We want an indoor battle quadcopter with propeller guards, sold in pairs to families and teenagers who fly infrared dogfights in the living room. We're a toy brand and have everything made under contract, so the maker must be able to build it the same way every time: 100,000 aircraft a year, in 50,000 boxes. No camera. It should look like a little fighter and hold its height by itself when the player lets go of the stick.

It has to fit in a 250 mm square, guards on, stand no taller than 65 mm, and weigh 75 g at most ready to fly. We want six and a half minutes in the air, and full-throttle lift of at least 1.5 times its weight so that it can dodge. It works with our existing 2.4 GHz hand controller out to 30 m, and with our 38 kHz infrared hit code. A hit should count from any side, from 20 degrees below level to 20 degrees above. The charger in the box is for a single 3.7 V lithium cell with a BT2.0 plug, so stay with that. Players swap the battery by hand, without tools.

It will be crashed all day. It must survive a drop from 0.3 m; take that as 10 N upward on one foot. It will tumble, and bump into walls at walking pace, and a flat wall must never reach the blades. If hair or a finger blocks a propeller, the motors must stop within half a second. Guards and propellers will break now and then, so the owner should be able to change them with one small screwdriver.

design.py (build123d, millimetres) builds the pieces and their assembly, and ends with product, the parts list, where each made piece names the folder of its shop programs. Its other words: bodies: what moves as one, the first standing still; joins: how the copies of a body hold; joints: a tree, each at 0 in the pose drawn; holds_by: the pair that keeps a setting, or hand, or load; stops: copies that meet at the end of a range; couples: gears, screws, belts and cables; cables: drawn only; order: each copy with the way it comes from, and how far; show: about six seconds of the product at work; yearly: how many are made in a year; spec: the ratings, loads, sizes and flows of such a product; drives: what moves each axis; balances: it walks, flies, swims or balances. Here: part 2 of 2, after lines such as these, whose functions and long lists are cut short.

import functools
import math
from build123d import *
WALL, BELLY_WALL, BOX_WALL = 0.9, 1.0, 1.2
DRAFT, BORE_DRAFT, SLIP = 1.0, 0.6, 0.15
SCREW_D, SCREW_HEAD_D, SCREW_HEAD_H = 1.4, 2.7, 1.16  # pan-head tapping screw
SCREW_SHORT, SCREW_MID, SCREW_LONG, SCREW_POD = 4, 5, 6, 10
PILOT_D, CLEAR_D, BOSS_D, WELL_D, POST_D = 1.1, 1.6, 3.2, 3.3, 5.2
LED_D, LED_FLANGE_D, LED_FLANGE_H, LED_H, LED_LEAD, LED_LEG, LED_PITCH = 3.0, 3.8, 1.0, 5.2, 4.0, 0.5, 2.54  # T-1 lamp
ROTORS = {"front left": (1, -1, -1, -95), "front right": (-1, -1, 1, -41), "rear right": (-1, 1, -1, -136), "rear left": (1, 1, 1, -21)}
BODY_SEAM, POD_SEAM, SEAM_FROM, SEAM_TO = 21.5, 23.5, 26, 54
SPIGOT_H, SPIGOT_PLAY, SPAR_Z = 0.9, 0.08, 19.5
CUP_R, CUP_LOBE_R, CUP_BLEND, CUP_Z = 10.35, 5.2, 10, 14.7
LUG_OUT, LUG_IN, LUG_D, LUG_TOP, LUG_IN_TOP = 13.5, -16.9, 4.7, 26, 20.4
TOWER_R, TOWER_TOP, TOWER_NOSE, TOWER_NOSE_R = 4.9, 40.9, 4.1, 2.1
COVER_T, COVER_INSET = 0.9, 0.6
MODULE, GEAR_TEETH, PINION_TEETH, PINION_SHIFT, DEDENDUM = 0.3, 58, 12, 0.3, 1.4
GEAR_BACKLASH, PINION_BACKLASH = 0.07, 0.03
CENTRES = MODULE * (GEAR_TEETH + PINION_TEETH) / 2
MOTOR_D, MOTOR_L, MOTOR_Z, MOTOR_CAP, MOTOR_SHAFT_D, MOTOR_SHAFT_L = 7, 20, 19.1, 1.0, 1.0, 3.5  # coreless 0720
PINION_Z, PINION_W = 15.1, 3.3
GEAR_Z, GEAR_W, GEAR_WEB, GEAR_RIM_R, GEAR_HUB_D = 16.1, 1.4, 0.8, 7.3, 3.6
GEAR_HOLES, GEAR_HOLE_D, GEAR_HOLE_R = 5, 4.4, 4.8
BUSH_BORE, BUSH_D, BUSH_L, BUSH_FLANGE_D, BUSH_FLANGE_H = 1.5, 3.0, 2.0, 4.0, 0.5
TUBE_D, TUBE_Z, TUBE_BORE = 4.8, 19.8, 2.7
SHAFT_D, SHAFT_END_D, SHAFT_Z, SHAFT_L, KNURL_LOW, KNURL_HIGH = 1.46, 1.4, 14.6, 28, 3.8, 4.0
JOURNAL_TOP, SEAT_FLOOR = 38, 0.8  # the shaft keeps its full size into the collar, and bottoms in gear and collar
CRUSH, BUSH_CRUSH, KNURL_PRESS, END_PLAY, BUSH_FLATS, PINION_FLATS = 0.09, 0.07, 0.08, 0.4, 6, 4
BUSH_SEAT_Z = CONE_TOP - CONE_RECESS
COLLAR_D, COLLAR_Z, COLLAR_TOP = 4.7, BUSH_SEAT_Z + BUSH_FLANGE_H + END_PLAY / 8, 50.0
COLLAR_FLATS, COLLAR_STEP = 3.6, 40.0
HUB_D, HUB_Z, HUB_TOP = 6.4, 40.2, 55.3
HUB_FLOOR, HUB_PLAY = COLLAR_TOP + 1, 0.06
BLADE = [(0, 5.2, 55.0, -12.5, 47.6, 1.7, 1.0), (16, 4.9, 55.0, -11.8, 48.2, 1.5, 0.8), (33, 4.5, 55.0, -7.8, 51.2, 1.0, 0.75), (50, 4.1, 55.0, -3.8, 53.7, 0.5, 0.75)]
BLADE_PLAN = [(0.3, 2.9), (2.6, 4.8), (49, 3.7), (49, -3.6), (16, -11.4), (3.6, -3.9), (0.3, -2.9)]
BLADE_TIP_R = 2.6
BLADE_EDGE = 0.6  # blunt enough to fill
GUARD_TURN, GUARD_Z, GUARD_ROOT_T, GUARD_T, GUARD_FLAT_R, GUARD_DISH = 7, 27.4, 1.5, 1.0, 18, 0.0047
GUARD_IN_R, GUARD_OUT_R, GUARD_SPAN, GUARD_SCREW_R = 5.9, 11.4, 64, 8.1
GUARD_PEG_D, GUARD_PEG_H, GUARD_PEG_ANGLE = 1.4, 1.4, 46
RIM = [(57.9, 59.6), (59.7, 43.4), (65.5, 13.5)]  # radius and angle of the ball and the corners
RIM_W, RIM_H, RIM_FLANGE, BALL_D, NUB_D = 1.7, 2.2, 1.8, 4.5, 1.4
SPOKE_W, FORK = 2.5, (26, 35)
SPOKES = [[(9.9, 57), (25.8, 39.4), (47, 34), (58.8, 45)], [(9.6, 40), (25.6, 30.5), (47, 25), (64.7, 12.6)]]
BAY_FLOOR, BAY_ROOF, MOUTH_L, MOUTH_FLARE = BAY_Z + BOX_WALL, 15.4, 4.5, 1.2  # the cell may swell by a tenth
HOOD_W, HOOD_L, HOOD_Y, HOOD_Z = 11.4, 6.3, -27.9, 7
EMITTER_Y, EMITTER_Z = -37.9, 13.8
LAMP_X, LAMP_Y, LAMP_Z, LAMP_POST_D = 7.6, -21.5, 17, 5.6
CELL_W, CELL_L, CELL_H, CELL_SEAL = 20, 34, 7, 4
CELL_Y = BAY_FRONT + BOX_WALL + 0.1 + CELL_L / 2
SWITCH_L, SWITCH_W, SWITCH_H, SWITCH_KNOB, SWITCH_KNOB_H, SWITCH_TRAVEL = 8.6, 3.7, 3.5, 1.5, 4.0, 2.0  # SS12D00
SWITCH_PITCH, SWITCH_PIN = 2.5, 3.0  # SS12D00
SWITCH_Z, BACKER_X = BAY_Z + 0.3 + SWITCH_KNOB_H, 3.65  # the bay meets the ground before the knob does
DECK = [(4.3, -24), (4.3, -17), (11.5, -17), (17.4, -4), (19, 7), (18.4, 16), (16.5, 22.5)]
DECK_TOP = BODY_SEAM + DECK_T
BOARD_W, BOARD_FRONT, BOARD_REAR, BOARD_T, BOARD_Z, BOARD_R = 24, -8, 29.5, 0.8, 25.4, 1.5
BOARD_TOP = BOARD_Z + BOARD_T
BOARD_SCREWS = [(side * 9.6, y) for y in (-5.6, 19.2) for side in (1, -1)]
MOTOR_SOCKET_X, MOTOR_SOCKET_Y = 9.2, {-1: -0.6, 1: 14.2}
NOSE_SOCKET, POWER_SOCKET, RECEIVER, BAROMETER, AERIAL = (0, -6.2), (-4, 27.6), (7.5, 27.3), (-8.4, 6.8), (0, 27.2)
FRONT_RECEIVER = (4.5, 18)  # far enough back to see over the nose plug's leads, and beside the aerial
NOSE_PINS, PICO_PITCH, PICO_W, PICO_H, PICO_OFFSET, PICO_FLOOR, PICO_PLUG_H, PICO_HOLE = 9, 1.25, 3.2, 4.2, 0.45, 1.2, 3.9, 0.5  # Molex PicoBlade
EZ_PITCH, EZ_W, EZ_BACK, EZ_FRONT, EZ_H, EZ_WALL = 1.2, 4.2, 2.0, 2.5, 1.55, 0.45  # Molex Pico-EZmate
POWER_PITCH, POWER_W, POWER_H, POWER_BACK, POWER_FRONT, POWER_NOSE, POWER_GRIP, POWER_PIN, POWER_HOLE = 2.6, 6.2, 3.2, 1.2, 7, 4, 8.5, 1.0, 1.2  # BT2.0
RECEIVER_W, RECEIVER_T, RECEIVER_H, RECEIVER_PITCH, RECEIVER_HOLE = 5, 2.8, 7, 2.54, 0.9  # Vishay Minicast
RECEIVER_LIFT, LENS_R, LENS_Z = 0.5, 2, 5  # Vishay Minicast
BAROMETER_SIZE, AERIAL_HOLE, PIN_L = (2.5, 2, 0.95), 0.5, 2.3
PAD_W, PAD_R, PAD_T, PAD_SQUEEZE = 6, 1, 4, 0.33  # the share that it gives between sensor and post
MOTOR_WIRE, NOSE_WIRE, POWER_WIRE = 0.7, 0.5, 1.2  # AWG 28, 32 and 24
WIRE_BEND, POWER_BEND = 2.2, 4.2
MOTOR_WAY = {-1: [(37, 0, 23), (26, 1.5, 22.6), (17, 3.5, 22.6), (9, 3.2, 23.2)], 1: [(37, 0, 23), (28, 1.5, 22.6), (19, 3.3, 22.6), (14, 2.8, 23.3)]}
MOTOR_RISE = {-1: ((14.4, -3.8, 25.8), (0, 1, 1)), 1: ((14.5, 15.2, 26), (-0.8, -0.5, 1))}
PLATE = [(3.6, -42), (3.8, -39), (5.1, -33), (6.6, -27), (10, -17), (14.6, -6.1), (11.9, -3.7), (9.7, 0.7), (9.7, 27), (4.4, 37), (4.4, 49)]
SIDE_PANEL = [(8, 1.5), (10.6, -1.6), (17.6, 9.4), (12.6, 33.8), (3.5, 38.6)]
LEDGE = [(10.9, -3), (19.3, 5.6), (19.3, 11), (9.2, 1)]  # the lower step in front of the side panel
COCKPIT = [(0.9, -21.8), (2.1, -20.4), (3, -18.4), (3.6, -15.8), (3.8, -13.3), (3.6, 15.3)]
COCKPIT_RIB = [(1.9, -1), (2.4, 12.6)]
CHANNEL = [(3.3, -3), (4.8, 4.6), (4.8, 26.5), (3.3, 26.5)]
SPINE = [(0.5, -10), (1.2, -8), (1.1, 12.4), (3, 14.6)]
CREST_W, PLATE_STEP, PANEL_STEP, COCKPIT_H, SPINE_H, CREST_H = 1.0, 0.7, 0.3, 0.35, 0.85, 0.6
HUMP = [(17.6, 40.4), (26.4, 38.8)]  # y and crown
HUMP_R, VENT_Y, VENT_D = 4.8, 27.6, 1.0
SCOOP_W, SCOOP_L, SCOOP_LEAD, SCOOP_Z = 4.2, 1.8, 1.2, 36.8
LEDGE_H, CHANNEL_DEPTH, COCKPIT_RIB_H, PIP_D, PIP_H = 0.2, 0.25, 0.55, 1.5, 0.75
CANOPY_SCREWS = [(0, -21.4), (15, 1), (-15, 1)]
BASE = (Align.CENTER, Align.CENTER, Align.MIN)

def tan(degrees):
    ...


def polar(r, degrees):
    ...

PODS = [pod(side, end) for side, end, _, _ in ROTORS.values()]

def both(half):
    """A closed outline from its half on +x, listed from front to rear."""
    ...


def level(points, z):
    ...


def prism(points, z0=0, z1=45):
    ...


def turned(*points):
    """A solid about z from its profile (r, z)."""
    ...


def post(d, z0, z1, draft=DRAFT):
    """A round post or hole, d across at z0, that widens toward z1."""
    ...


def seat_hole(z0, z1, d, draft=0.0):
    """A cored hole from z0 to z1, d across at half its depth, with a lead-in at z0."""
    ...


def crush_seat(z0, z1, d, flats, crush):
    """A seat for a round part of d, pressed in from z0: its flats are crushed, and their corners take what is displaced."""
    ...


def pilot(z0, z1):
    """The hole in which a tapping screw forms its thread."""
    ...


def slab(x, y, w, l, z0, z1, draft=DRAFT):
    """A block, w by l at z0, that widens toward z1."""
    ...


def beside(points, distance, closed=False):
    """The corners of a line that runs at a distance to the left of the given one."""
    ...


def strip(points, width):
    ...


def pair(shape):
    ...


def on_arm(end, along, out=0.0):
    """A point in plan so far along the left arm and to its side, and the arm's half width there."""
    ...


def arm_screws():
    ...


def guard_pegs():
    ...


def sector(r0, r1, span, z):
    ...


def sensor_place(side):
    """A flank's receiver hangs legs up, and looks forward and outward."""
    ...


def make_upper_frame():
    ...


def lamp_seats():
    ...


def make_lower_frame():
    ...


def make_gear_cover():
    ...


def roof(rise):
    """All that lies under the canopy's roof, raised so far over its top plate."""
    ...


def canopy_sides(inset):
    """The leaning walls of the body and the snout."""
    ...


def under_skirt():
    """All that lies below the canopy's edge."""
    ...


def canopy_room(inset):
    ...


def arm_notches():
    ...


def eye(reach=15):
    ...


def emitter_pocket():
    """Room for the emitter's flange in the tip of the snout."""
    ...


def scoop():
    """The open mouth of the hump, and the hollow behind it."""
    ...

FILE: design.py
@functools.cache
def make_canopy():
    with BuildPart() as canopy:
        add(roof(-PLATE_STEP))
        add(pair(roof(-PANEL_STEP) & prism(SIDE_PANEL, 9)))
        crest = [(CREST_W / 2, -42), (CREST_W / 2, SPINE[1][1])]
        for rise, half in ((0, PLATE), (COCKPIT_H, COCKPIT), (CREST_H, crest), (SPINE_H, SPINE)):
            add(roof(rise) & prism(both(half), 10 + rise))
        add(pair(roof(LEDGE_H - PLATE_STEP) & prism(LEDGE, 8)))
        add(pair(prism(CHANNEL, 30).cut(roof(-CHANNEL_DEPTH), prism(both(COCKPIT), 20, 50))), mode=Mode.SUBTRACT)
        add(pair(roof(COCKPIT_RIB_H) & prism(strip(COCKPIT_RIB, CREST_W / 2), 12)))
        add(roof(PIP_H) & Pos(0, COCKPIT[0][1]) * post(PIP_D, 13, 40, 0))
        for y, z in HUMP:
            with BuildSketch(Plane.XZ.offset(-y)), Locations((0, z - HUMP_R)):
                Circle(HUMP_R)
        loft()
        add(canopy_sides(0), mode=Mode.INTERSECT)
        add([canopy_room(WALL), under_skirt()], mode=Mode.SUBTRACT)
        add(slab(0, HUMP[0][0] + WALL, SCOOP_W + 2 * BOX_WALL, 2 * SCOOP_L + 0.4, SCOOP_Z, HUMP[1][1] - 0.3))  # the walls of the scoop
        add([*arm_notches(), *pair(eye()), emitter_pocket(), scoop()], mode=Mode.SUBTRACT)

        # three screw bosses, and a post that traps the barometer's pad
        posts = [Pos(x, y) * post(BOSS_D - 0.2, DECK_TOP, 40, BORE_DRAFT) for x, y in CANOPY_SCREWS]
        posts.append(Pos(*BAROMETER) * post(2, BOARD_TOP + BAROMETER_SIZE[2] + PAD_T * (1 - PAD_SQUEEZE), 40))
        add([p & roof(-PLATE_STEP - WALL / 2 if abs(p.center().X) > 10 else -WALL / 2) for p in posts])
        with Locations(*CANOPY_SCREWS):
            add(pilot(DECK_TOP, BODY_SEAM - WALL + SCREW_LONG + 1.5), mode=Mode.SUBTRACT)
        with Locations((0, VENT_Y, BODY_SEAM)):
            Cylinder(VENT_D / 2, 30, align=BASE, mode=Mode.SUBTRACT)
    return canopy.part


# ---------------------------------------------------------------- guard

def dish_height(r):
    """The middle of the guard's dish."""
    return GUARD_Z + GUARD_T / 2 + GUARD_DISH * max(r - GUARD_FLAT_R, 0) ** 2


def dish(above, below, reach=75, root=0.0):
    """The guard's dish between two heights over its middle; its top stands so much higher at the root."""
    def curve(dz, more):
        start, end = Vector(GUARD_FLAT_R, 0, dish_height(0) + dz + more), Vector(reach, 0, dish_height(reach) + dz)
        return [Edge.make_line((0, 0, start.Z), start), Edge.make_bezier(start, Vector((GUARD_FLAT_R + reach) / 2, 0, start.Z - more), end)]
    top, bottom = curve(above, root), curve(below, 0)
    profile = Wire([*top, Edge.make_line(top[1] @ 1, bottom[1] @ 1), *bottom, Edge.make_line(bottom[0] @ 0, top[0] @ 0)])
    return Solid.revolve(Face(profile), 360, Axis.Z).rotate(Axis.Z, 180)


def fan(r, angle):
    """A point of the guard's fan, whose turn against the root grows outward."""
    return polar(r, angle + GUARD_TURN * min(r / FORK[0], 1))


def on_dish(p):
    return Vector(p.X, p.Y, dish_height(math.hypot(p.X, p.Y)))


def rim_corners():
    return [fan(r, -a) for r, a in RIM] + [fan(r, a) for r, a in reversed(RIM)]


def rim_bars():
    """The bead along the rim: one bar from corner to corner, mitred."""
    corners, bars = rim_corners(), []
    inner = beside(corners, RIM_W / 2)

    def section(p, q):
        c, u, up, straight = on_dish(p), q - p, Vector(0, 0, 1), (RIM_H - RIM_W * 0.7) / 2
        a, b, d, e = (c + u * i + up * (straight * j) for i, j in ((1, -1), (1, 1), (-1, 1), (-1, -1)))
        return Wire([Edge.make_line(a, b), Edge.make_bezier(b, b + up * 0.75, d + up * 0.75, d), Edge.make_line(d, e), Edge.make_bezier(e, e - up * 0.75, a - up * 0.75, a)])
    for p0, p1, q0, q1 in zip(corners, corners[1:], inner, inner[1:]):
        bars.append(Solid.make_loft([section(p0, q0), section((p0 + p1) / 2, (q0 + q1) / 2), section(p1, q1)]))
    return bars


@functools.cache
def make_guard_b():
    corners = rim_corners()
    with BuildPart() as guard:
        with BuildSketch(Plane.XY.offset(GUARD_Z - 1)):
            add(Face(level(corners + beside(corners, RIM_FLANGE)[::-1], 0)))
            for hand in (1, -1):
                spokes = [[fan(r, hand * a) for r, a in spoke] for spoke in SPOKES]
                blend = [polar(GUARD_OUT_R, hand * GUARD_SPAN), beside(spokes[0], hand * (SPOKE_W / 2 - 0.05))[1], spokes[0][1], polar(GUARD_SCREW_R, hand * (GUARD_SPAN - 10))]
                for outline in [*(strip(spoke, SPOKE_W) for spoke in spokes), [*spokes[0][:2], fan(FORK[0] - 0.5, hand * FORK[1]), *spokes[1][1::-1]], blend]:
                    face = Face(level(outline, 0))
                    add(face if face.normal_at().Z > 0 else -face)
            add(sector(GUARD_IN_R, GUARD_OUT_R, GUARD_SPAN, 0))
            with Locations((GUARD_SCREW_R, 0)):
                Circle(CLEAR_D / 2, mode=Mode.SUBTRACT)
        extrude(amount=20, dir=(0, 0, 1))
        add(dish(GUARD_T / 2, -GUARD_T / 2, root=GUARD_ROOT_T - GUARD_T), mode=Mode.INTERSECT)
        add(rim_bars())
        with Locations(on_dish(corners[0]), on_dish(corners[-1])):
            Sphere(BALL_D / 2)
        for a, b, t in ((0, 1, 0.45), (5, 4, 0.45), (1, 2, 0.5), (4, 3, 0.5)):  # ejector nubs
            p = on_dish(corners[a] + (corners[b] - corners[a]) * t)
            add(Pos(p) * post(NUB_D - 0.1, -RIM_H / 2 - 0.7, 0))
        with Locations(*guard_pegs()):
            add(turned((0, GUARD_Z - GUARD_PEG_H), (GUARD_PEG_D / 2 - 0.2, GUARD_Z - GUARD_PEG_H), (GUARD_PEG_D / 2, GUARD_Z - GUARD_PEG_H + 0.3), (GUARD_PEG_D / 2, GUARD_Z + 0.3), (0, GUARD_Z + 0.3)))
    return guard.part


def make_guard_a():
    with BuildPart() as guard:
        add(mirror(make_guard_b(), Plane.XZ, mode=Mode.PRIVATE))
    return guard.part


# ---------------------------------------------------------------- rotor

def blade_curve(row, lift):
    """A line across a blade, from its leading to its trailing edge, lifted by that share of the thickness."""
    x, y0, z0, y1, z1, camber, thick = row
    lead, trail = Vector(x, y0, z0 + lift * BLADE_EDGE), Vector(x, y1, z1 + lift * BLADE_EDGE * 1.15)
    bulge = lambda t, share: lead + (trail - lead) * t + Vector(0, 0, share * camber + 1.4 * lift * (thick - BLADE_EDGE))
    return Edge.make_bezier(lead, bulge(0.25, 1.5), bulge(0.6, 1.3), trail)


def blade():
    sections = []
    for row in BLADE:
        top, bottom = blade_curve(row, 0.5), blade_curve(row, -0.5)
        sections.append(Wire([top, Edge.make_line(top @ 1, bottom @ 1), bottom.reversed(), Edge.make_line(bottom @ 0, top @ 0)]))
    with BuildPart(Plane.XY) as body:
        with BuildSketch(Plane.XY.offset(HUB_Z)) as plan:
            Polygon(*reversed(BLADE_PLAN), align=None)
            fillet(plan.vertices().filter_by(lambda v: v.X > 10), BLADE_TIP_R)
        extrude(amount=20)
        add(Solid.make_loft(sections), mode=Mode.INTERSECT)
    return body.part


def spigot(gap):
    """The collar's outside, with two flats that drive the propeller, so that its screw only holds it down."""
    with BuildPart(Plane.XY) as body:
        add(post(COLLAR_D + 2 * gap, COLLAR_Z, COLLAR_TOP, -BORE_DRAFT))
        for side in (1, -1):
            add(slab(0, side * (COLLAR_FLATS / 2 + gap + 2), 6, 4, COLLAR_STEP, COLLAR_TOP + 1, BORE_DRAFT), mode=Mode.SUBTRACT)
    return body.part


@functools.cache
def make_propeller_a():
    with BuildPart() as propeller:
        add(turned((0, HUB_Z), (HUB_D / 2 - 0.1, HUB_Z), (HUB_D / 2 + 0.05, HUB_FLOOR + 0.6), (HUB_D / 2 + 0.05, HUB_TOP), (0, HUB_TOP)))
        fillet(propeller.edges().filter_by(GeomType.CIRCLE).sort_by(Axis.Z)[-1], 1.2)
        with PolarLocations(0, 2):
            add(blade())
        add(spigot(HUB_PLAY), mode=Mode.SUBTRACT)
        add([post(WELL_D, HUB_FLOOR, HUB_TOP + 2), post(CLEAR_D, COLLAR_TOP - 1, HUB_FLOOR, 0)], mode=Mode.SUBTRACT)
    return propeller.part


def make_propeller_b():
    with BuildPart() as propeller:
        add(mirror(make_propeller_a(), Plane.XZ, mode=Mode.PRIVATE))
    return propeller.part


def make_collar():
    with BuildPart() as collar:
        add(spigot(0))
        add([seat_hole(COLLAR_Z, JOURNAL_TOP + 0.3, SHAFT_D - KNURL_PRESS / 2), post(SHAFT_END_D - KNURL_PRESS, JOURNAL_TOP, SHAFT_Z + SHAFT_L, 0)], mode=Mode.SUBTRACT)
        add(pilot(COLLAR_TOP, SHAFT_Z + SHAFT_L + SEAT_FLOOR), mode=Mode.SUBTRACT)
    return collar.part


def gear_outline(teeth, shift, backlash):
    """Involute teeth at 20 degrees; the first tooth points along +x."""
    pitch = MODULE * teeth / 2
    base, tip, root = pitch * math.cos(math.radians(20)), pitch + MODULE * (1 + shift), pitch - MODULE * (DEDENDUM - shift)
    involute = lambda r: math.tan(a := math.acos(min(base / r, 1))) - a
    thickness = MODULE * (math.pi / 2 + 2 * shift * tan(20)) - backlash
    half = lambda r: math.degrees(thickness / (2 * pitch) + involute(pitch) - involute(r))
    low, edges = max(base, root), []
    radii = [low + (tip - low) * t for t in (0, 0.2, 0.55, 1)]
    for k in range(teeth):
        mid = 360 * k / teeth
        rising, falling = [polar(r, mid - half(r)) for r in radii], [polar(r, mid + half(r)) for r in radii[::-1]]
        gap = [falling[-1], polar(root, mid + 180 / teeth), polar(low, mid + 360 / teeth - half(low))]
        edges += [Edge.make_spline(rising), Edge.make_line(rising[-1], falling[0]), Edge.make_spline(falling), Edge.make_three_point_arc(*gap)]
    return Face(Wire(edges))


@functools.cache
def make_main_gear():
    hub_top = TUBE_Z - BUSH_FLANGE_H - 7 / 8 * END_PLAY
    with BuildPart() as gear:
        with BuildSketch(Plane.XY.offset(GEAR_Z)):
            add(gear_outline(GEAR_TEETH, -PINION_SHIFT, GEAR_BACKLASH))
            with PolarLocations(GEAR_HOLE_R, GEAR_HOLES):
                Circle(GEAR_HOLE_D / 2, mode=Mode.SUBTRACT)
        extrude(amount=GEAR_W)
        add(post(2 * GEAR_RIM_R, GEAR_Z + GEAR_WEB, GEAR_Z + GEAR_W, 3), mode=Mode.SUBTRACT)
        add([post(GEAR_HUB_D, GEAR_Z, hub_top, -DRAFT), post(GEAR_HUB_D, GEAR_Z, SHAFT_Z - SEAT_FLOOR, -DRAFT)])
        add(seat_hole(hub_top, SHAFT_Z, SHAFT_END_D - KNURL_PRESS), mode=Mode.SUBTRACT)
    return gear.part


def make_pinion():
    with BuildPart() as pinion:
        with BuildSketch(Plane.XY.offset(PINION_Z)):
            add(gear_outline(PINION_TEETH, PINION_SHIFT, PINION_BACKLASH), rotation=180 / PINION_TEETH)
        extrude(amount=PINION_W)
        add(crush_seat(PINION_Z + PINION_W, MOTOR_Z - MOTOR_SHAFT_L, MOTOR_SHAFT_D, PINION_FLATS, CRUSH), mode=Mode.SUBTRACT)
    return pinion.part


def shaft_profile(journal=SHAFT_D, stock=0.0):
    """Radius and height. Both ends are knurled, and thin enough to pass the bushes; the knurls are drawn plain."""
    end, foot, top = SHAFT_END_D / 2, SHAFT_Z - stock, SHAFT_Z + SHAFT_L + stock
    return [(0, foot), (end - 0.2, foot), (end, SHAFT_Z + 0.3), (end, SHAFT_Z + KNURL_LOW + 0.6), (journal / 2, SHAFT_Z + KNURL_LOW + 0.8),
            (journal / 2, JOURNAL_TOP), (end, JOURNAL_TOP + 0.2), (end, SHAFT_Z + SHAFT_L - 0.3), (end - 0.2, top), (0, top)]


def make_rotor_shaft():
    with BuildPart() as shaft:
        with BuildSketch(Plane.XZ):
            Polygon(*shaft_profile(), align=None)
        revolve(axis=Axis.Z)
    return shaft.part


# ---------------------------------------------------------------- board

def socket_places():
    """Where the motors' sockets lie on the board; their leads leave along x, outward."""
    return [Location((side * MOTOR_SOCKET_X, MOTOR_SOCKET_Y[end], 0), 90 - 90 * side) for side, end, _, _ in ROTORS.values()]


def pin_row(count, pitch):
    return [((k - (count - 1) / 2) * pitch, 0) for k in range(count)]


def make_flight_board():
    rows = [(Pos(*NOSE_SOCKET), pin_row(NOSE_PINS, PICO_PITCH), PICO_HOLE), (Pos(*POWER_SOCKET), pin_row(2, POWER_PITCH), POWER_HOLE)]
    rows += [*((Pos(*place), pin_row(3, RECEIVER_PITCH), RECEIVER_HOLE) for place in (RECEIVER, FRONT_RECEIVER)), (Pos(*AERIAL), [(0, 0)], AERIAL_HOLE), (Pos(), BOARD_SCREWS, CLEAR_D)]
    with BuildPart() as board:
        with BuildSketch():
            with Locations((0, (BOARD_FRONT + BOARD_REAR) / 2)):
                RectangleRounded(BOARD_W, BOARD_REAR - BOARD_FRONT, BOARD_R)
            for place, pins, d in rows:
                with Locations(place), Locations(*pins):
                    Circle(d / 2, mode=Mode.SUBTRACT)
        extrude(amount=BOARD_T)
    return board.part


def make_barometer_pad():
    """Open-cell foam, drawn as cut and not as squeezed."""
    with BuildPart() as pad:
        with BuildSketch():
            RectangleRounded(PAD_W, PAD_W, PAD_R)
        extrude(amount=PAD_T)
    return pad.part

# ---------------------------------------------------------------- bought parts

def make_screw(length):
    with BuildPart() as screw:
        add(turned((0, -length), (0.15, -length), (SCREW_D / 2, 0.8 * SCREW_D - length), (SCREW_D / 2, 0), (SCREW_HEAD_D / 2, 0), (SCREW_HEAD_D / 2, 0.67), (0.95, SCREW_HEAD_H), (0, SCREW_HEAD_H)))
        with BuildSketch(Plane.XY.offset(SCREW_HEAD_H)):
            Rectangle(1.5, 0.35)
            Rectangle(0.35, 1.5)
        extrude(amount=-0.6, mode=Mode.SUBTRACT)
    return screw.part


def make_bush():
    """The flange's underside lies on z = 0."""
    bore, depth = BUSH_BORE / 2, BUSH_L - BUSH_FLANGE_H
    with BuildPart() as bush:
        add(turned((bore, -depth), (BUSH_D / 2 - 0.15, -depth), (BUSH_D / 2, 0.15 - depth), (BUSH_D / 2, 0), (BUSH_FLANGE_D / 2, 0), (BUSH_FLANGE_D / 2, BUSH_FLANGE_H), (bore, BUSH_FLANGE_H)))
    return bush.part


def make_motor():
    with BuildPart() as motor:
        with Locations((0, 0, MOTOR_Z)):
            Cylinder(MOTOR_D / 2, MOTOR_L, align=BASE)
            chamfer(motor.edges().filter_by(GeomType.CIRCLE), 0.2)
            Cylinder(MOTOR_SHAFT_D / 2 + 0.02, MOTOR_L - 2, align=BASE, mode=Mode.SUBTRACT)
        cap = MOTOR_Z + MOTOR_L - MOTOR_CAP
        add(turned((MOTOR_D / 2 - 0.2, cap - 0.15), (MOTOR_D, cap - 0.15), (MOTOR_D, cap + 0.15), (MOTOR_D / 2 - 0.2, cap + 0.15)), mode=Mode.SUBTRACT)
    return motor.part


def make_motor_shaft():
    with BuildPart() as shaft:
        with Locations((0, 0, MOTOR_Z - MOTOR_SHAFT_L)):
            Cylinder(MOTOR_SHAFT_D / 2, MOTOR_SHAFT_L + MOTOR_L - 2.05, align=BASE)
    return shaft.part


def make_led():
    with BuildPart() as led:
        Cylinder(LED_D / 2, LED_H, align=BASE)
        fillet(led.edges().sort_by(Axis.Z)[-1], LED_D / 2 - 0.01)
        Cylinder(LED_FLANGE_D / 2, LED_FLANGE_H, align=BASE)
        with Locations((0, 0, -LED_LEAD)), Locations(*pin_row(2, LED_PITCH)):
            Box(LED_LEG, LED_LEG, LED_LEAD, align=BASE)
    return led.part


def make_cell():
    """A pouch, with its seal and protection board taped over the rear end."""
    with BuildPart() as cell:
        with BuildSketch(Plane.XZ.offset(CELL_L / 2)), Locations((0, CELL_H / 2)):
            RectangleRounded(CELL_W, CELL_H, 1.5)
        extrude(amount=CELL_SEAL - CELL_L)
        with BuildSketch(Plane.XZ.offset(CELL_SEAL - CELL_L / 2)), Locations((0, CELL_H / 2 - 0.5)):
            RectangleRounded(CELL_W - 1, CELL_H - 1, 1)
        extrude(amount=-CELL_SEAL)
    return cell.part


def make_switch():
    """Its face lies on z = 0, its terminals point up."""
    with BuildPart() as case:
        Box(SWITCH_L, SWITCH_W, SWITCH_H, align=BASE)
        Box(SWITCH_KNOB + SWITCH_TRAVEL, SWITCH_KNOB + 0.1, 1, align=BASE, mode=Mode.SUBTRACT)
        with Locations((0, 0, 0.3)):
            Box(SWITCH_KNOB + SWITCH_TRAVEL + 2.2, SWITCH_W - 0.9, 1.6, align=BASE, mode=Mode.SUBTRACT)
        with Locations((0, 0, SWITCH_H)), Locations(*pin_row(3, SWITCH_PITCH)):
            Box(0.6, 0.4, SWITCH_PIN, align=BASE)
    return case.part


def make_switch_knob():
    with BuildPart() as knob:
        with Locations((0, 0, -SWITCH_KNOB_H)):
            Box(SWITCH_KNOB, SWITCH_KNOB, SWITCH_KNOB_H + 1, align=BASE)
        with Locations((0, 0, 0.33)):
            Box(SWITCH_KNOB + 2, SWITCH_W - 1, 1.54, align=BASE)
    return knob.part


def plug_section(count, more):
    """A PicoBlade plug from above, with the rib that keys it."""
    with BuildSketch(Plane.XY) as section:
        with Locations((0, PICO_OFFSET)):
            Rectangle((count - 1) * PICO_PITCH + 2 + 2 * more, PICO_W - 1 + 2 * more)
            with Locations((0, PICO_W / 2 - 0.3)):
                Rectangle(1, 0.6)
    return section.sketch


def make_socket(count):
    with BuildPart() as socket:
        with Locations((0, PICO_OFFSET)):
            Box((count - 1) * PICO_PITCH + 3, PICO_W, PICO_H, align=BASE)
        extrude(Pos(0, 0, PICO_FLOOR) * plug_section(count, -0.01), PICO_H, dir=(0, 0, 1), mode=Mode.SUBTRACT)
        with Locations((0, 0, -PIN_L)), Locations(*pin_row(count, PICO_PITCH)):
            Cylinder(PICO_HOLE / 2 - 0.08, PIN_L, align=BASE)
    return socket.part


def make_plug(count):
    with BuildPart() as plug:
        extrude(Pos(0, 0, PICO_FLOOR) * plug_section(count, 0), PICO_PLUG_H, dir=(0, 0, 1))
        with Locations((0, PICO_OFFSET, PICO_H + 0.1)):
            Box((count - 1) * PICO_PITCH + 3, PICO_W - 1, PICO_FLOOR + PICO_PLUG_H - PICO_H - 0.1, align=BASE)
    return plug.part


def motor_plug_body(more):
    """A Pico-EZmate plug, which is pushed in from above; one corner is cut off to key it."""
    back, front, y = EZ_WALL - EZ_BACK - more, EZ_FRONT - EZ_WALL + more, EZ_W / 2 - EZ_WALL + more
    return prism([(back + 0.6, -y), (front, -y), (front, y), (back, y), (back, 0.6 - y)], EZ_WALL, EZ_H)


def make_motor_socket():
    with BuildPart() as socket:
        with Locations(((EZ_FRONT - EZ_BACK) / 2, 0)):
            Box(EZ_FRONT + EZ_BACK, EZ_W, EZ_H, align=BASE)
        add(motor_plug_body(-0.01), mode=Mode.SUBTRACT)
        with Locations((EZ_FRONT, 0, EZ_H - MOTOR_WIRE - 0.1)), GridLocations(0, EZ_PITCH, 1, 2):  # slots for the leads
            Box(3 * EZ_WALL, MOTOR_WIRE + 0.1, EZ_H, align=BASE, mode=Mode.SUBTRACT)
    return socket.part


def make_motor_plug():
    with BuildPart() as plug:
        add(motor_plug_body(0))
    return plug.part


def power_section(y, inset):
    """A BT2.0 housing from its end; two corners are cut off to key it."""
    with BuildSketch(Plane.XZ.offset(-y)) as section:
        with Locations((0, POWER_H / 2)):
            Rectangle(POWER_W - 2 * inset, POWER_H - 2 * inset)
        chamfer(section.vertices().group_by(Axis.Y)[-1], 0.7)
    return section.sketch


def make_power_socket():
    """It lies on z = 0 and opens toward +y; its two pins pass through the board."""
    with BuildPart() as socket:
        extrude(power_section(-POWER_BACK, 0), POWER_BACK + POWER_FRONT, dir=(0, 1, 0))
        extrude(power_section(POWER_FRONT - POWER_NOSE, 0.51), POWER_NOSE, dir=(0, 1, 0), mode=Mode.SUBTRACT)
        with Locations((0, 0, -PIN_L)), Locations(*pin_row(2, POWER_PITCH)):
            Cylinder(POWER_PIN / 2, PIN_L, align=BASE)
    return socket.part


def make_power_plug():
    """It holds by the friction of its contacts; its ribbed grip stands clear of the body."""
    with BuildPart() as plug:
        extrude(power_section(POWER_FRONT - POWER_NOSE, 0.5), POWER_NOSE, dir=(0, 1, 0))
        extrude(power_section(POWER_FRONT, 0), POWER_GRIP, dir=(0, 1, 0))
        with Locations((0, POWER_FRONT + POWER_GRIP / 2)), GridLocations(POWER_W, 1.6, 2, 4):
            Box(0.6, 0.7, POWER_H, align=BASE, mode=Mode.SUBTRACT)
    return plug.part


def make_receiver():
    """Vishay Minicast, its lens toward +y."""
    with BuildPart() as receiver:
        with Locations((0, RECEIVER_T / 2, LENS_Z)):
            Sphere(LENS_R)
        with Locations((0, 0, RECEIVER_LIFT)):
            Box(RECEIVER_W, RECEIVER_T, RECEIVER_H, align=BASE)
        with Locations((0, 0, -PIN_L)), Locations(*pin_row(3, RECEIVER_PITCH)):
            Cylinder(RECEIVER_HOLE / 2 - 0.08, PIN_L + 1, align=BASE)
    return receiver.part


def make_barometer():
    with BuildPart() as sensor:
        Box(*BAROMETER_SIZE, align=BASE)
    return sensor.part


# ---------------------------------------------------------------- places and leads

FLIP = Rot(180, 0, 0)
SPINS = [Location(place.position, (0, 0, angle)) for place, (_, _, _, angle) in zip(PODS, ROTORS.values())]
MOTORS = [place * Pos(-CENTRES, 0) for place in PODS]
SOCKETS = [Pos(0, 0, BOARD_TOP) * place for place in socket_places()]
NOSE = Pos(*NOSE_SOCKET, BOARD_TOP)
POWER = Pos(*POWER_SOCKET, BOARD_Z) * Rot(0, 180, 0)
RECEIVERS = [Pos(*RECEIVER, BOARD_Z) * Rot(0, 180, 0), sensor_place(1), sensor_place(-1), Pos(*FRONT_RECEIVER, BOARD_TOP) * Rot(0, 0, 180)]  # tail, left, right, front
EMITTER = Pos(0, EMITTER_Y, EMITTER_Z) * Rot(90, 0, 0)
LAMPS = [Pos(x, y, LAMP_Z) * FLIP for x, y in lamp_seats()]
SWITCH = Pos(0, HOOD_Y, SWITCH_Z)
CELL = Pos(0, CELL_Y, BAY_FLOOR)
UP, DOWN = (0, 0, 1), (0, 0, -1)


def spot(place, x=0.0, y=0.0, z=0.0):
    return [round(v, 2) for v in (place * Pos(x, y, z)).position]


def lead(d, colour, *way):
    """A wire along points, each with the direction in which it runs there."""
    rounded = lambda vector: [round(v, 2) for v in vector]
    return {"d": d, "finish": f"{colour} plastic", "through": [["frame", rounded(Vector(*p)), rounded(Vector(*u).normalized())] for p, u in way]}


def bend(start, way, toward, r, angle):
    """Points and directions along an arc that leaves start along way and turns toward the other direction."""
    start, u, v = Vector(*start), Vector(*way).normalized(), Vector(*toward).normalized()
    return [(start + u * (r * p.Y) + v * (r - r * p.X), u * p.X + v * p.Y) for p in (polar(1, a) for a in range(0, angle + 1, 45))]


def motor_lead(k, wire, colour):
    """From the end cap, down the tower's nose, along the arm, round the screw post and over the board's edge into its plug."""
    side, end = list(ROTORS.values())[k][:2]
    off, top = (wire - 0.5) * (MOTOR_WIRE + 0.1), MOTOR_Z + MOTOR_L + 0.5
    inward, drop = Vector(spot(PODS[k], -1)) - PODS[k].position, TOWER_NOSE + 0.7
    way = [(spot(MOTORS[k], -0.5, off, top - 0.2), inward), *bend(spot(MOTORS[k], WIRE_BEND - drop, off, top), inward, DOWN, WIRE_BEND, 90),
           (spot(MOTORS[k], -drop, off, POD_SEAM + 3), DOWN)]
    for along, out, z in MOTOR_WAY[end]:
        p, q = (on_arm(end, s, out - off * side)[0] for s in (along, along - 1))
        way.append(((side * p.X, p.Y, z), (side * (q.X - p.X), q.Y - p.Y, 0)))
    (x, y, z), (u, v, w) = MOTOR_RISE[end]
    apart = Vector(-off, 0) if end < 0 else Vector(0, -off)
    rise = Vector(x, y, z) - apart * side * end
    plug = spot(SOCKETS[k], EZ_FRONT - EZ_WALL, (0.5 - wire) * EZ_PITCH, EZ_H - MOTOR_WIRE / 2 - 0.05)
    return lead(MOTOR_WIRE, colour, *way, ((side * rise.X, rise.Y, rise.Z), (side * u, v, w)), (plug, (-side, 0, 0)))


def nose_lead(pin, colour, *start):
    """From a part in the belly, past the front screw boss, over the front beam and down into the nine-way plug."""
    x, y, z = spot(NOSE, (pin - (NOSE_PINS + 1) / 2) * PICO_PITCH, PICO_OFFSET, PICO_FLOOR + PICO_PLUG_H)
    return lead(NOSE_WIRE, colour, *start, *bend((x, y - WIRE_BEND, z + WIRE_BEND), (0, 1, 0), DOWN, WIRE_BEND, 90))


def nose_leads():
    """Pins 1 and 2 feed the lamps, 3 and 4 the emitter, 5 and 6 the switch."""
    rising, back = (0, 1, 1), (0, 1, 0)
    lamp = lambda k, leg: spot(LAMPS[k], leg * LED_PITCH / 2, 0, -LED_LEAD)
    leads = [nose_lead(pin, colour, (lamp(1, leg), UP), ((x, -16, 27), rising)) for pin, colour, leg, x in ((1, "red", -1, -6.5), (2, "black", 1, -5))]
    for leg, colour in ((-1, "red"), (1, "black")):  # on to the second lamp
        leads.append(lead(NOSE_WIRE, colour, (lamp(1, leg), UP), ((-3, -25.2, 24.5 + leg * 0.5), (1, -0.3, 0)), ((3, -25.2, 24.5 + leg * 0.5), (1, 0.3, 0)), (lamp(0, leg), DOWN)))
    for pin, colour, leg, x in ((3, "white", -1, -2.9), (4, "blue", 1, -2.2)):
        leads.append(nose_lead(pin, colour, (spot(EMITTER, leg * LED_PITCH / 2, 0, -LED_LEAD), back), ((x / 2, -29.5, 20), (0, 0.4, 1)), ((x, -22, 28.5), (0, 1, 0.5))))
    for pin, leg, x in ((5, 0, 2.2), (6, 1, 2.9)):
        leads.append(nose_lead(pin, "yellow", (spot(SWITCH, leg * SWITCH_PITCH, 0, SWITCH_H + SWITCH_PIN), UP), ((1.2 + leg, -27, 24), (0.1, 0.4, 1)), ((x, -22, 28.5), (0, 1, 0.5))))
    return leads


def sensor_leads():
    """Pins 7 to 9 are the left receiver's output, ground and supply. The leads run forward under the deck, and a second set crosses in front of the cell to the right receiver."""
    leads, back, ahead, front = [], (0, 1, 0), (0, -1, 0), DECK[1][1]
    for k, colour in enumerate(("green", "black", "red")):
        left, right = (spot(place, (1 - k) * RECEIVER_PITCH, 0, 0.5 - PIN_L) for place in RECEIVERS[1:3])
        x, x2, z, across_z = 8.7 - 0.7 * k, 7.3 + 0.7 * k, SPAR_Z - 0.8, BAY_ROOF + 0.4 + 0.7 * k
        start = lambda x, z: [(left, (-1, 0, 0)), ((x, left[1] - 4, z), ahead), ((x, front + 3, z), ahead)]
        leads.append(nose_lead(7 + k, colour, *start(x, z), ((x - 1, front - 1.2, BODY_SEAM), UP), ((x - 2, -15, 27.5), (-0.3, 1, 1))))
        leads.append(lead(NOSE_WIRE, colour, *start(x, z - 1), ((4, front - 0.5, across_z), (-1, 0, 0)), ((-4, front - 0.5, across_z), (-1, 0, 0)),
                          ((-x2, front + 3, z - 1), back), ((-x2, right[1] - 4, z - 1), back), (right, (-1, 0, 0))))
    return leads


def power_lead(leg, colour):
    """From the cell, in a loop behind the tail, to its plug."""
    x, y, z = spot(POWER, -leg * POWER_PITCH / 2, POWER_FRONT + POWER_GRIP, POWER_H / 2)
    start = spot(CELL, x, CELL_L / 2, CELL_H / 2)
    return lead(POWER_WIRE, colour, (start, (0, 1, 0)), *bend((x, y, start[2]), (0, 1, 0), UP, POWER_BEND, 90),
                *bend((x, y + POWER_BEND, z - POWER_BEND), UP, (0, -1, 0), POWER_BEND, 90))


def aerial():
    """A quarter wave of stiff wire, laid forward under the canopy's spine; its far end is free."""
    x, y = AERIAL
    return lead(NOSE_WIRE, "grey", ((x, y, BOARD_TOP), UP), ((x, y, BOARD_TOP + 5), UP), ((x, y - 4, BOARD_TOP + 9), (0, -1, 0)), ((x, y - 23, BOARD_TOP + 9), (0, -1, 0)))


if __name__ == "__main__":
    guard_a, guard_b, propeller_a, propeller_b = make_guard_a(), make_guard_b(), make_propeller_a(), make_propeller_b()
    cover, collar, gear, pinion, shaft, bush = make_gear_cover(), make_collar(), make_main_gear(), make_pinion(), make_rotor_shaft(), make_bush()
    motor, motor_shaft, led, socket, plug = make_motor(), make_motor_shaft(), make_led(), make_motor_socket(), make_motor_plug()
    receiver = make_receiver()
    short_screw, screw, long_screw, pod_screw = map(make_screw, (SCREW_SHORT, SCREW_MID, SCREW_LONG, SCREW_POD))
    assembly = Compound(children=[
        Location() * make_upper_frame(),  # Upper frame-1
        Location() * make_lower_frame(),  # Lower frame-1
        Location() * make_canopy(),  # Canopy-1
        *[place * cover for place in PODS],  # Gear cover
        *[place * guard_b for place in PODS[0::2]],  # Guard B
        *[place * guard_a for place in PODS[1::2]],  # Guard A
        SPINS[0] * propeller_b,  # Orange propeller B-1
        SPINS[1] * propeller_a,  # Orange propeller A-1
        SPINS[2] * propeller_b,  # Black propeller B-1
        SPINS[3] * propeller_a,  # Black propeller A-1
        *[place * collar for place in SPINS],  # Collar
        *[place * shaft for place in PODS],  # Rotor shaft
        *[place * gear for place in PODS],  # Main gear
        *[place * Pos(0, 0, BUSH_SEAT_Z) * bush for place in PODS],  # Bush
        *[place * Pos(0, 0, TUBE_Z) * FLIP * bush for place in PODS],  # Bush
        *[place * motor for place in MOTORS[0::2]],  # Clockwise motor
        *[place * motor_shaft for place in MOTORS[0::2]],  # Clockwise motor shaft
        *[place * motor for place in MOTORS[1::2]],  # Anticlockwise motor
        *[place * motor_shaft for place in MOTORS[1::2]],  # Anticlockwise motor shaft
        *[place * pinion for place in MOTORS],  # Pinion
        Pos(0, 0, BOARD_Z) * make_flight_board(),  # Flight board-1
        *[place * socket for place in SOCKETS],  # Motor socket
        *[place * plug for place in SOCKETS],  # Motor plug
        NOSE * make_socket(NOSE_PINS),  # Nose socket-1
        NOSE * make_plug(NOSE_PINS),  # Nose plug-1
        POWER * make_power_socket(),  # Battery socket-1
        POWER * make_power_plug(),  # Battery plug-1
        *[place * receiver for place in RECEIVERS],  # Infrared receiver
        Pos(*BAROMETER, BOARD_TOP) * make_barometer(),  # Barometer-1
        Pos(*BAROMETER, BOARD_TOP) * make_barometer_pad(),  # Barometer pad-1
        EMITTER * led,  # Infrared emitter-1
        *[place * led for place in LAMPS],  # Status lamp
        SWITCH * make_switch(),  # Power switch-1
        SWITCH * Pos(-SWITCH_TRAVEL / 2, 0) * make_switch_knob(),  # Switch knob-1
        CELL * make_cell(),  # Battery-1
        *[place * Pos(GUARD_SCREW_R, 0, GUARD_Z + GUARD_ROOT_T) * screw for place in PODS],  # Guard screw
        *[Pos(x, y, BOARD_TOP) * short_screw for x, y in BOARD_SCREWS],  # Board screw
        *[place * Pos(0, 0, HUB_FLOOR) * screw for place in SPINS],  # Propeller screw
        *[place * Pos(LUG_IN, 0, CUP_Z - COVER_T) * FLIP * screw for place in PODS],  # Cover screw
        *[place * Pos(LUG_OUT, 0, CUP_Z - COVER_T) * FLIP * pod_screw for place in PODS],  # Pod screw
        *[Pos(x, y, BODY_SEAM - SPIGOT_H - WALL) * FLIP * screw for x, y in arm_screws()],  # Frame screw
        *[Pos(x, y, BODY_SEAM - WALL) * FLIP * long_screw for x, y in CANOPY_SCREWS],  # Canopy screw
    ])


def copies(name, count=4):
    return [f"{name}-{k + 1}" for k in range(count)]


def moulded(folder, material, finish):
    return {"folder": folder, "material": material, "finish": finish}


def tapping(length):
    return {"bought": f"TAPPING {SCREW_D}x{length}", "finish": "nickel"}


def connector(name, grams):
    return {"bought": name, "material": "PA6", "finish": "white plastic", "grams": grams}


BLACK, ORANGE, WHITE = "#2a2a2c plastic", "#ff7a24 plastic", "white plastic"
MOTOR = "coreless brushed DC motor 7 x 20 mm, 3.7 V, 48000 rpm, 0.9 ohm, 4 A stalled"
HANDS = ("Clockwise", "Anticlockwise")  # seen from the shaft's end, which points down
CANS = [f"{hand} motor-{k}" for k in (1, 2) for hand in HANDS]
ARMATURES = [f"{hand} motor shaft-{k}" for k in (1, 2) for hand in HANDS]
SLIDE_SWITCH = "slide switch SS12D00-G4, 0.5 A"
PROPELLERS = ["Orange propeller B-1", "Orange propeller A-1", "Black propeller B-1", "Black propeller A-1"]
GUARDS = ["Guard B-1", "Guard A-1", "Guard B-2", "Guard A-2"]
LEAD_COLOURS = {-1: ("red", "blue"), 1: ("white", "black")}
NUMBERED = list(enumerate(ROTORS, 1))
ON_BOARD, UNDER_BOARD = [*copies("Motor socket"), "Nose socket-1", "Barometer-1", "Infrared receiver-4"], ["Battery socket-1", "Infrared receiver-1"]

product = {
    "name": "Battle quadcopter",
    "yearly": 100000,
    "pieces": {
        "Upper frame": moulded("upper_frame", "ABS", BLACK),
        "Lower frame": moulded("lower_frame", "ABS", BLACK),
        "Canopy": moulded("canopy", "ABS", BLACK),  # clear ABS, with a black dye that passes 940 nm
        "Gear cover": moulded("gear_cover", "ABS", BLACK),
        "Guard A": moulded("guard_a", "PP", BLACK),
        "Guard B": moulded("guard_b", "PP", BLACK),
        "Orange propeller A": moulded("propeller_a", "PP", ORANGE),
        "Orange propeller B": moulded("propeller_b", "PP", ORANGE),
        "Black propeller A": moulded("propeller_a", "PP", BLACK),
        "Black propeller B": moulded("propeller_b", "PP", BLACK),
        "Collar": moulded("collar", "acetal (POM)", WHITE),
        "Main gear": moulded("main_gear", "acetal (POM)", WHITE),
        "Pinion": moulded("pinion", "PA6", WHITE),
        "Rotor shaft": {"folder": "rotor_shaft", "material": "stainless steel 420", "finish": "stainless steel"},
        "Flight board": {"folder": "flight_board", "material": "FR4", "finish": "green"},
        "Barometer pad": {"folder": "barometer_pad", "material": "foam", "finish": "black foam"},
        "Bush": {"bought": "oil-filled sintered bronze flanged bush 1.5 x 3 x 2", "material": "sintered bronze", "finish": "bronze", "grams": 0.09},
        # The can's mass includes the coil, which turns with the shaft
        **{f"{hand} motor": {"bought": f"{MOTOR}, {hand.lower()}", "material": "steel", "finish": "nickel", "grams": 3.0} for hand in HANDS},
        **{f"{hand} motor shaft": {"bought": f"{MOTOR}, {hand.lower()}", "material": "steel", "finish": "steel", "grams": 0.14} for hand in HANDS},
        "Battery": {"bought": "lithium polymer pouch cell 702030, 3.7 V 280 mAh 20C, with protection board and thermistor", "finish": "aluminium", "grams": 8.5},
        "Motor socket": connector("socket Molex Pico-EZmate 78171-0002, 2 pins, 2.5 A", 0.03),
        "Motor plug": connector("plug Molex Pico-EZmate 78172-0002, 2 pins, 2.5 A", 0.03),
        "Nose socket": connector("socket Molex PicoBlade 53047-0910, 9 pins", 0.2),
        "Nose plug": connector("plug Molex PicoBlade 51021-0900, 9 pins", 0.14),
        "Battery socket": connector("socket BT2.0, angled, through-hole, 2 pins, 9 A", 0.28),
        "Battery plug": connector("friction plug BT2.0, 2 banana contacts, 9 A", 0.35),
        "Infrared receiver": {"bought": "infrared receiver TSOP38238, 38 kHz", "material": "epoxy", "finish": "black plastic", "grams": 0.25},
        "Barometer": {"bought": "pressure sensor BMP280", "finish": "steel", "grams": 0.02},
        "Infrared emitter": {"bought": "LED 3", "finish": "clear"},  # 940 nm
        "Status lamp": {"bought": "LED 3", "finish": "red plastic"},
        "Power switch": {"bought": SLIDE_SWITCH, "material": "steel", "finish": "steel", "grams": 0.25},
        "Switch knob": {"bought": SLIDE_SWITCH, "material": "acetal (POM)", "finish": "black plastic", "grams": 0.03},
        "Guard screw": tapping(SCREW_MID),
        "Board screw": tapping(SCREW_SHORT),
        "Propeller screw": tapping(SCREW_MID),
        "Cover screw": tapping(SCREW_MID),
        "Pod screw": tapping(SCREW_POD),
        "Frame screw": tapping(SCREW_MID),
        "Canopy screw": tapping(SCREW_LONG),
    },
    "bodies": {
        "frame": ["Upper frame-1"],
        **{f"{name} rotor": [PROPELLERS[k - 1], f"Collar-{k}", f"Rotor shaft-{k}", f"Main gear-{k}", f"Propeller screw-{k}"] for k, name in NUMBERED},
        **{f"{name} pinion": [f"Pinion-{k}", ARMATURES[k - 1]] for k, name in NUMBERED},
        "knob": ["Switch knob-1"],
    },
    "joins": [
        *([part, "Upper frame-1", "press"] for part in copies("Bush", 8) + CANS),
        *([f"{hub}-{k}", f"Rotor shaft-{k}", "press"] for k, _ in NUMBERED for hub in ("Main gear", "Collar")),
        *([f"Pinion-{k}", ARMATURES[k - 1], "press"] for k, _ in NUMBERED),
        *([part, "Flight board-1", "solder"] for part in ON_BOARD + UNDER_BOARD),
        # Each plug holds by friction and comes out by hand
        *([f"Motor plug-{k}", f"Motor socket-{k}", "press"] for k, _ in NUMBERED),
        ["Nose plug-1", "Nose socket-1", "press"],
        ["Battery plug-1", "Battery socket-1", "press"],
        *([lamp, "Lower frame-1", "glue"] for lamp in copies("Status lamp", 2)),
        ["Barometer pad-1", "Flight board-1", "glue"],  # at its rim only, clear of the sensor's port
        ["Battery-1", "Lower frame-1", "snap"],
    ],
    "joints": [
        *({"name": f"{name} rotor", "type": "hinge", "on": "frame", "moves": f"{name} rotor", "at": spot(PODS[k - 1], z=BUSH_SEAT_Z), "axis": UP} for k, name in NUMBERED),
        *({"name": f"{name} pinion", "type": "hinge", "on": "frame", "moves": f"{name} pinion", "at": spot(MOTORS[k - 1], z=MOTOR_Z), "axis": UP} for k, name in NUMBERED),
        {"name": "power", "type": "slide", "on": "frame", "moves": "knob", "at": spot(SWITCH), "axis": [1, 0, 0], "range": [0, SWITCH_TRAVEL], "holds_by": ["Switch knob-1", "Power switch-1"]},
    ],
    "stops": [{"joint": "power", "at": at, "between": ["Switch knob-1", "Power switch-1"]} for at in (0, SWITCH_TRAVEL)],
    "couples": [{"follows": f"{name} pinion", "drive": f"{name} rotor", "ratio": -GEAR_TEETH / PINION_TEETH, "between": [f"Pinion-{k}", f"Main gear-{k}"]} for k, name in NUMBERED],
    # At the rotor: 0.72 mN m an ampere over 0.1 A, times 58 / 12 at 90 %. Hovering at 69 g takes 1.8 mN m and 0.7 A at 5,800 rpm; a motor bears 0.75 A
    # for a whole flight; full throttle is 3 mN m and 1.1 A at 7,500 rpm, and lifts 1.7 times the weight.
    "drives": [{"joint": f"{name} rotor", "by": [CANS[k - 1], ARMATURES[k - 1]], "rated": 0.002, "peak": 0.003, "speed": 45000, "brake": False} for k, name in NUMBERED],
    "balances": True,
    # Rails. VBAT: the cell, 3.7 V, about 2.8 A in flight and 4.4 A at full throttle (the cell gives 5.6 A), by the red and black lead to J1.
    #   VSW: VBAT through the slide switch (yellow leads, J6.5 and J6.6), 0.1 A. +3V0: regulator U5 from VSW, 40 mA.
    # Motors: VBAT and the low-side MOSFETs Q1 to Q4 (5 A, each with a flyback diode), 1.1 A each, by their own AWG 28 leads to J2 to J5 (2.5 A).
    #   U1 reads each motor's current on its own shunt, R14 to R17, within every pulse. It shortens the pulses to keep that current under 2 A rms,
    #   and stops all four rotors when one draws more than its trip level for 0.3 s (blocked). That level is 1.5 A rms at full throttle and
    #   falls with it, midway between the currents of a turning and a blocked motor. The cell's own board cuts a short circuit.
    # Emitter: VSW and Q5, 60 mA in pulses, J6.3 and J6.4. Lamps: VSW and Q6, 8 mA, J6.1 and J6.2.
    # Receivers, on +3V0 and 120 degrees apart: U6 under the board's rear edge, and one on each flank, wired in parallel to J6.7 to J6.9.
    #   U7, on the board, looks forward through the canopy. U1 ignores all four while the emitter fires.
    # Radio U2 with its aerial, inertial sensor U3 and barometer U4 are on the board, on +3V0. There are no brakes or encoders.
    # Stop: the switch takes the supply from U1, and the gates' pull-downs shut all four MOSFETs.
    "cables": [
        *(motor_lead(k, wire, LEAD_COLOURS[hand][wire]) for k, (_, _, hand, _) in enumerate(ROTORS.values()) for wire in (0, 1)),
        *nose_leads(), *sensor_leads(), power_lead(-1, "red"), power_lead(1, "black"), aerial(),
    ],
    # The leads go in with their parts, and are laid in the arms before the frames close; they have no steps of their own
    "order": [
        {"put": ["Upper frame-1"]},
        {"put": copies("Bush", 8)[:4], "from": UP, "travel": 8},
        {"put": copies("Bush", 8)[4:], "from": DOWN, "travel": 8},
        *(step for k, name in NUMBERED for step in (
            {"group": f"{name} motor", "steps": [{"put": [CANS[k - 1], ARMATURES[k - 1]]}, {"put": [f"Pinion-{k}"], "from": DOWN, "travel": 6}]},
            {"put": [f"@{name} motor"], "from": DOWN, "travel": 25})),
        {"group": "belly", "steps": [
            {"put": ["Lower frame-1"]},
            {"put": ["Power switch-1", "Switch knob-1"], "from": UP, "travel": 20},
            {"put": [*copies("Status lamp", 2), "Infrared emitter-1", *copies("Infrared receiver", 3)[1:]], "from": UP, "travel": 15}]},
        {"put": ["@belly"], "from": DOWN, "travel": 20},
        {"put": copies("Frame screw"), "from": DOWN, "travel": 15},
        *(step for k, name in NUMBERED for step in (
            {"group": f"{name} shaft", "steps": [{"put": [f"Main gear-{k}"]}, {"put": [f"Rotor shaft-{k}"], "from": UP, "travel": 8}]},
            {"put": [f"@{name} shaft"], "from": DOWN, "travel": 35})),
        {"put": copies("Collar"), "from": UP, "travel": 15},
        {"put": copies("Gear cover"), "from": DOWN, "travel": 10},
        {"put": copies("Cover screw") + copies("Pod screw"), "from": DOWN, "travel": 14},
        {"group": "board", "steps": [{"put": ["Flight board-1"]}, {"put": ON_BOARD, "from": UP, "travel": 6}, {"put": UNDER_BOARD, "from": DOWN, "travel": 6}]},
        {"put": ["@board"], "from": UP, "travel": 20},
        {"put": copies("Board screw"), "from": UP, "travel": 15},
        {"put": [*copies("Motor plug"), "Nose plug-1", "Barometer pad-1"], "from": UP, "travel": 10},
        {"put": ["Canopy-1"], "from": UP, "travel": 30},
        {"put": copies("Canopy screw", 3), "from": DOWN, "travel": 22},
        {"put": GUARDS, "from": UP, "travel": 30},
        {"put": copies("Guard screw"), "from": UP, "travel": 12},
        {"put": PROPELLERS, "from": UP, "travel": 16},
        {"put": copies("Propeller screw"), "from": UP, "travel": 12},
        {"put": ["Battery-1"], "from": [0, 1, 0], "travel": 50},
        {"put": ["Battery plug-1"], "from": [0, 1, 0], "travel": 7},
    ],
    "show": [
        {"move": {"power": SWITCH_TRAVEL}, "seconds": 0.5},
        {"light": True, "seconds": 0.5},
        *({"move": {f"{name} rotor": hand * 360 * turns for name, (_, _, hand, _) in ROTORS.items()}, "seconds": seconds, "steady": True} for turns, seconds in ((1, 1.5), (8, 3.5))),
    ],
    "spec": {"size": [225, 225, None], "grams": 69, "volts": 3.7, "watts": 10.4, "run_hours": 0.085,
             "loads": [{"on": "Gear cover-1", "newtons": 10, "way": UP, "at": spot(PODS[0])}]},
}
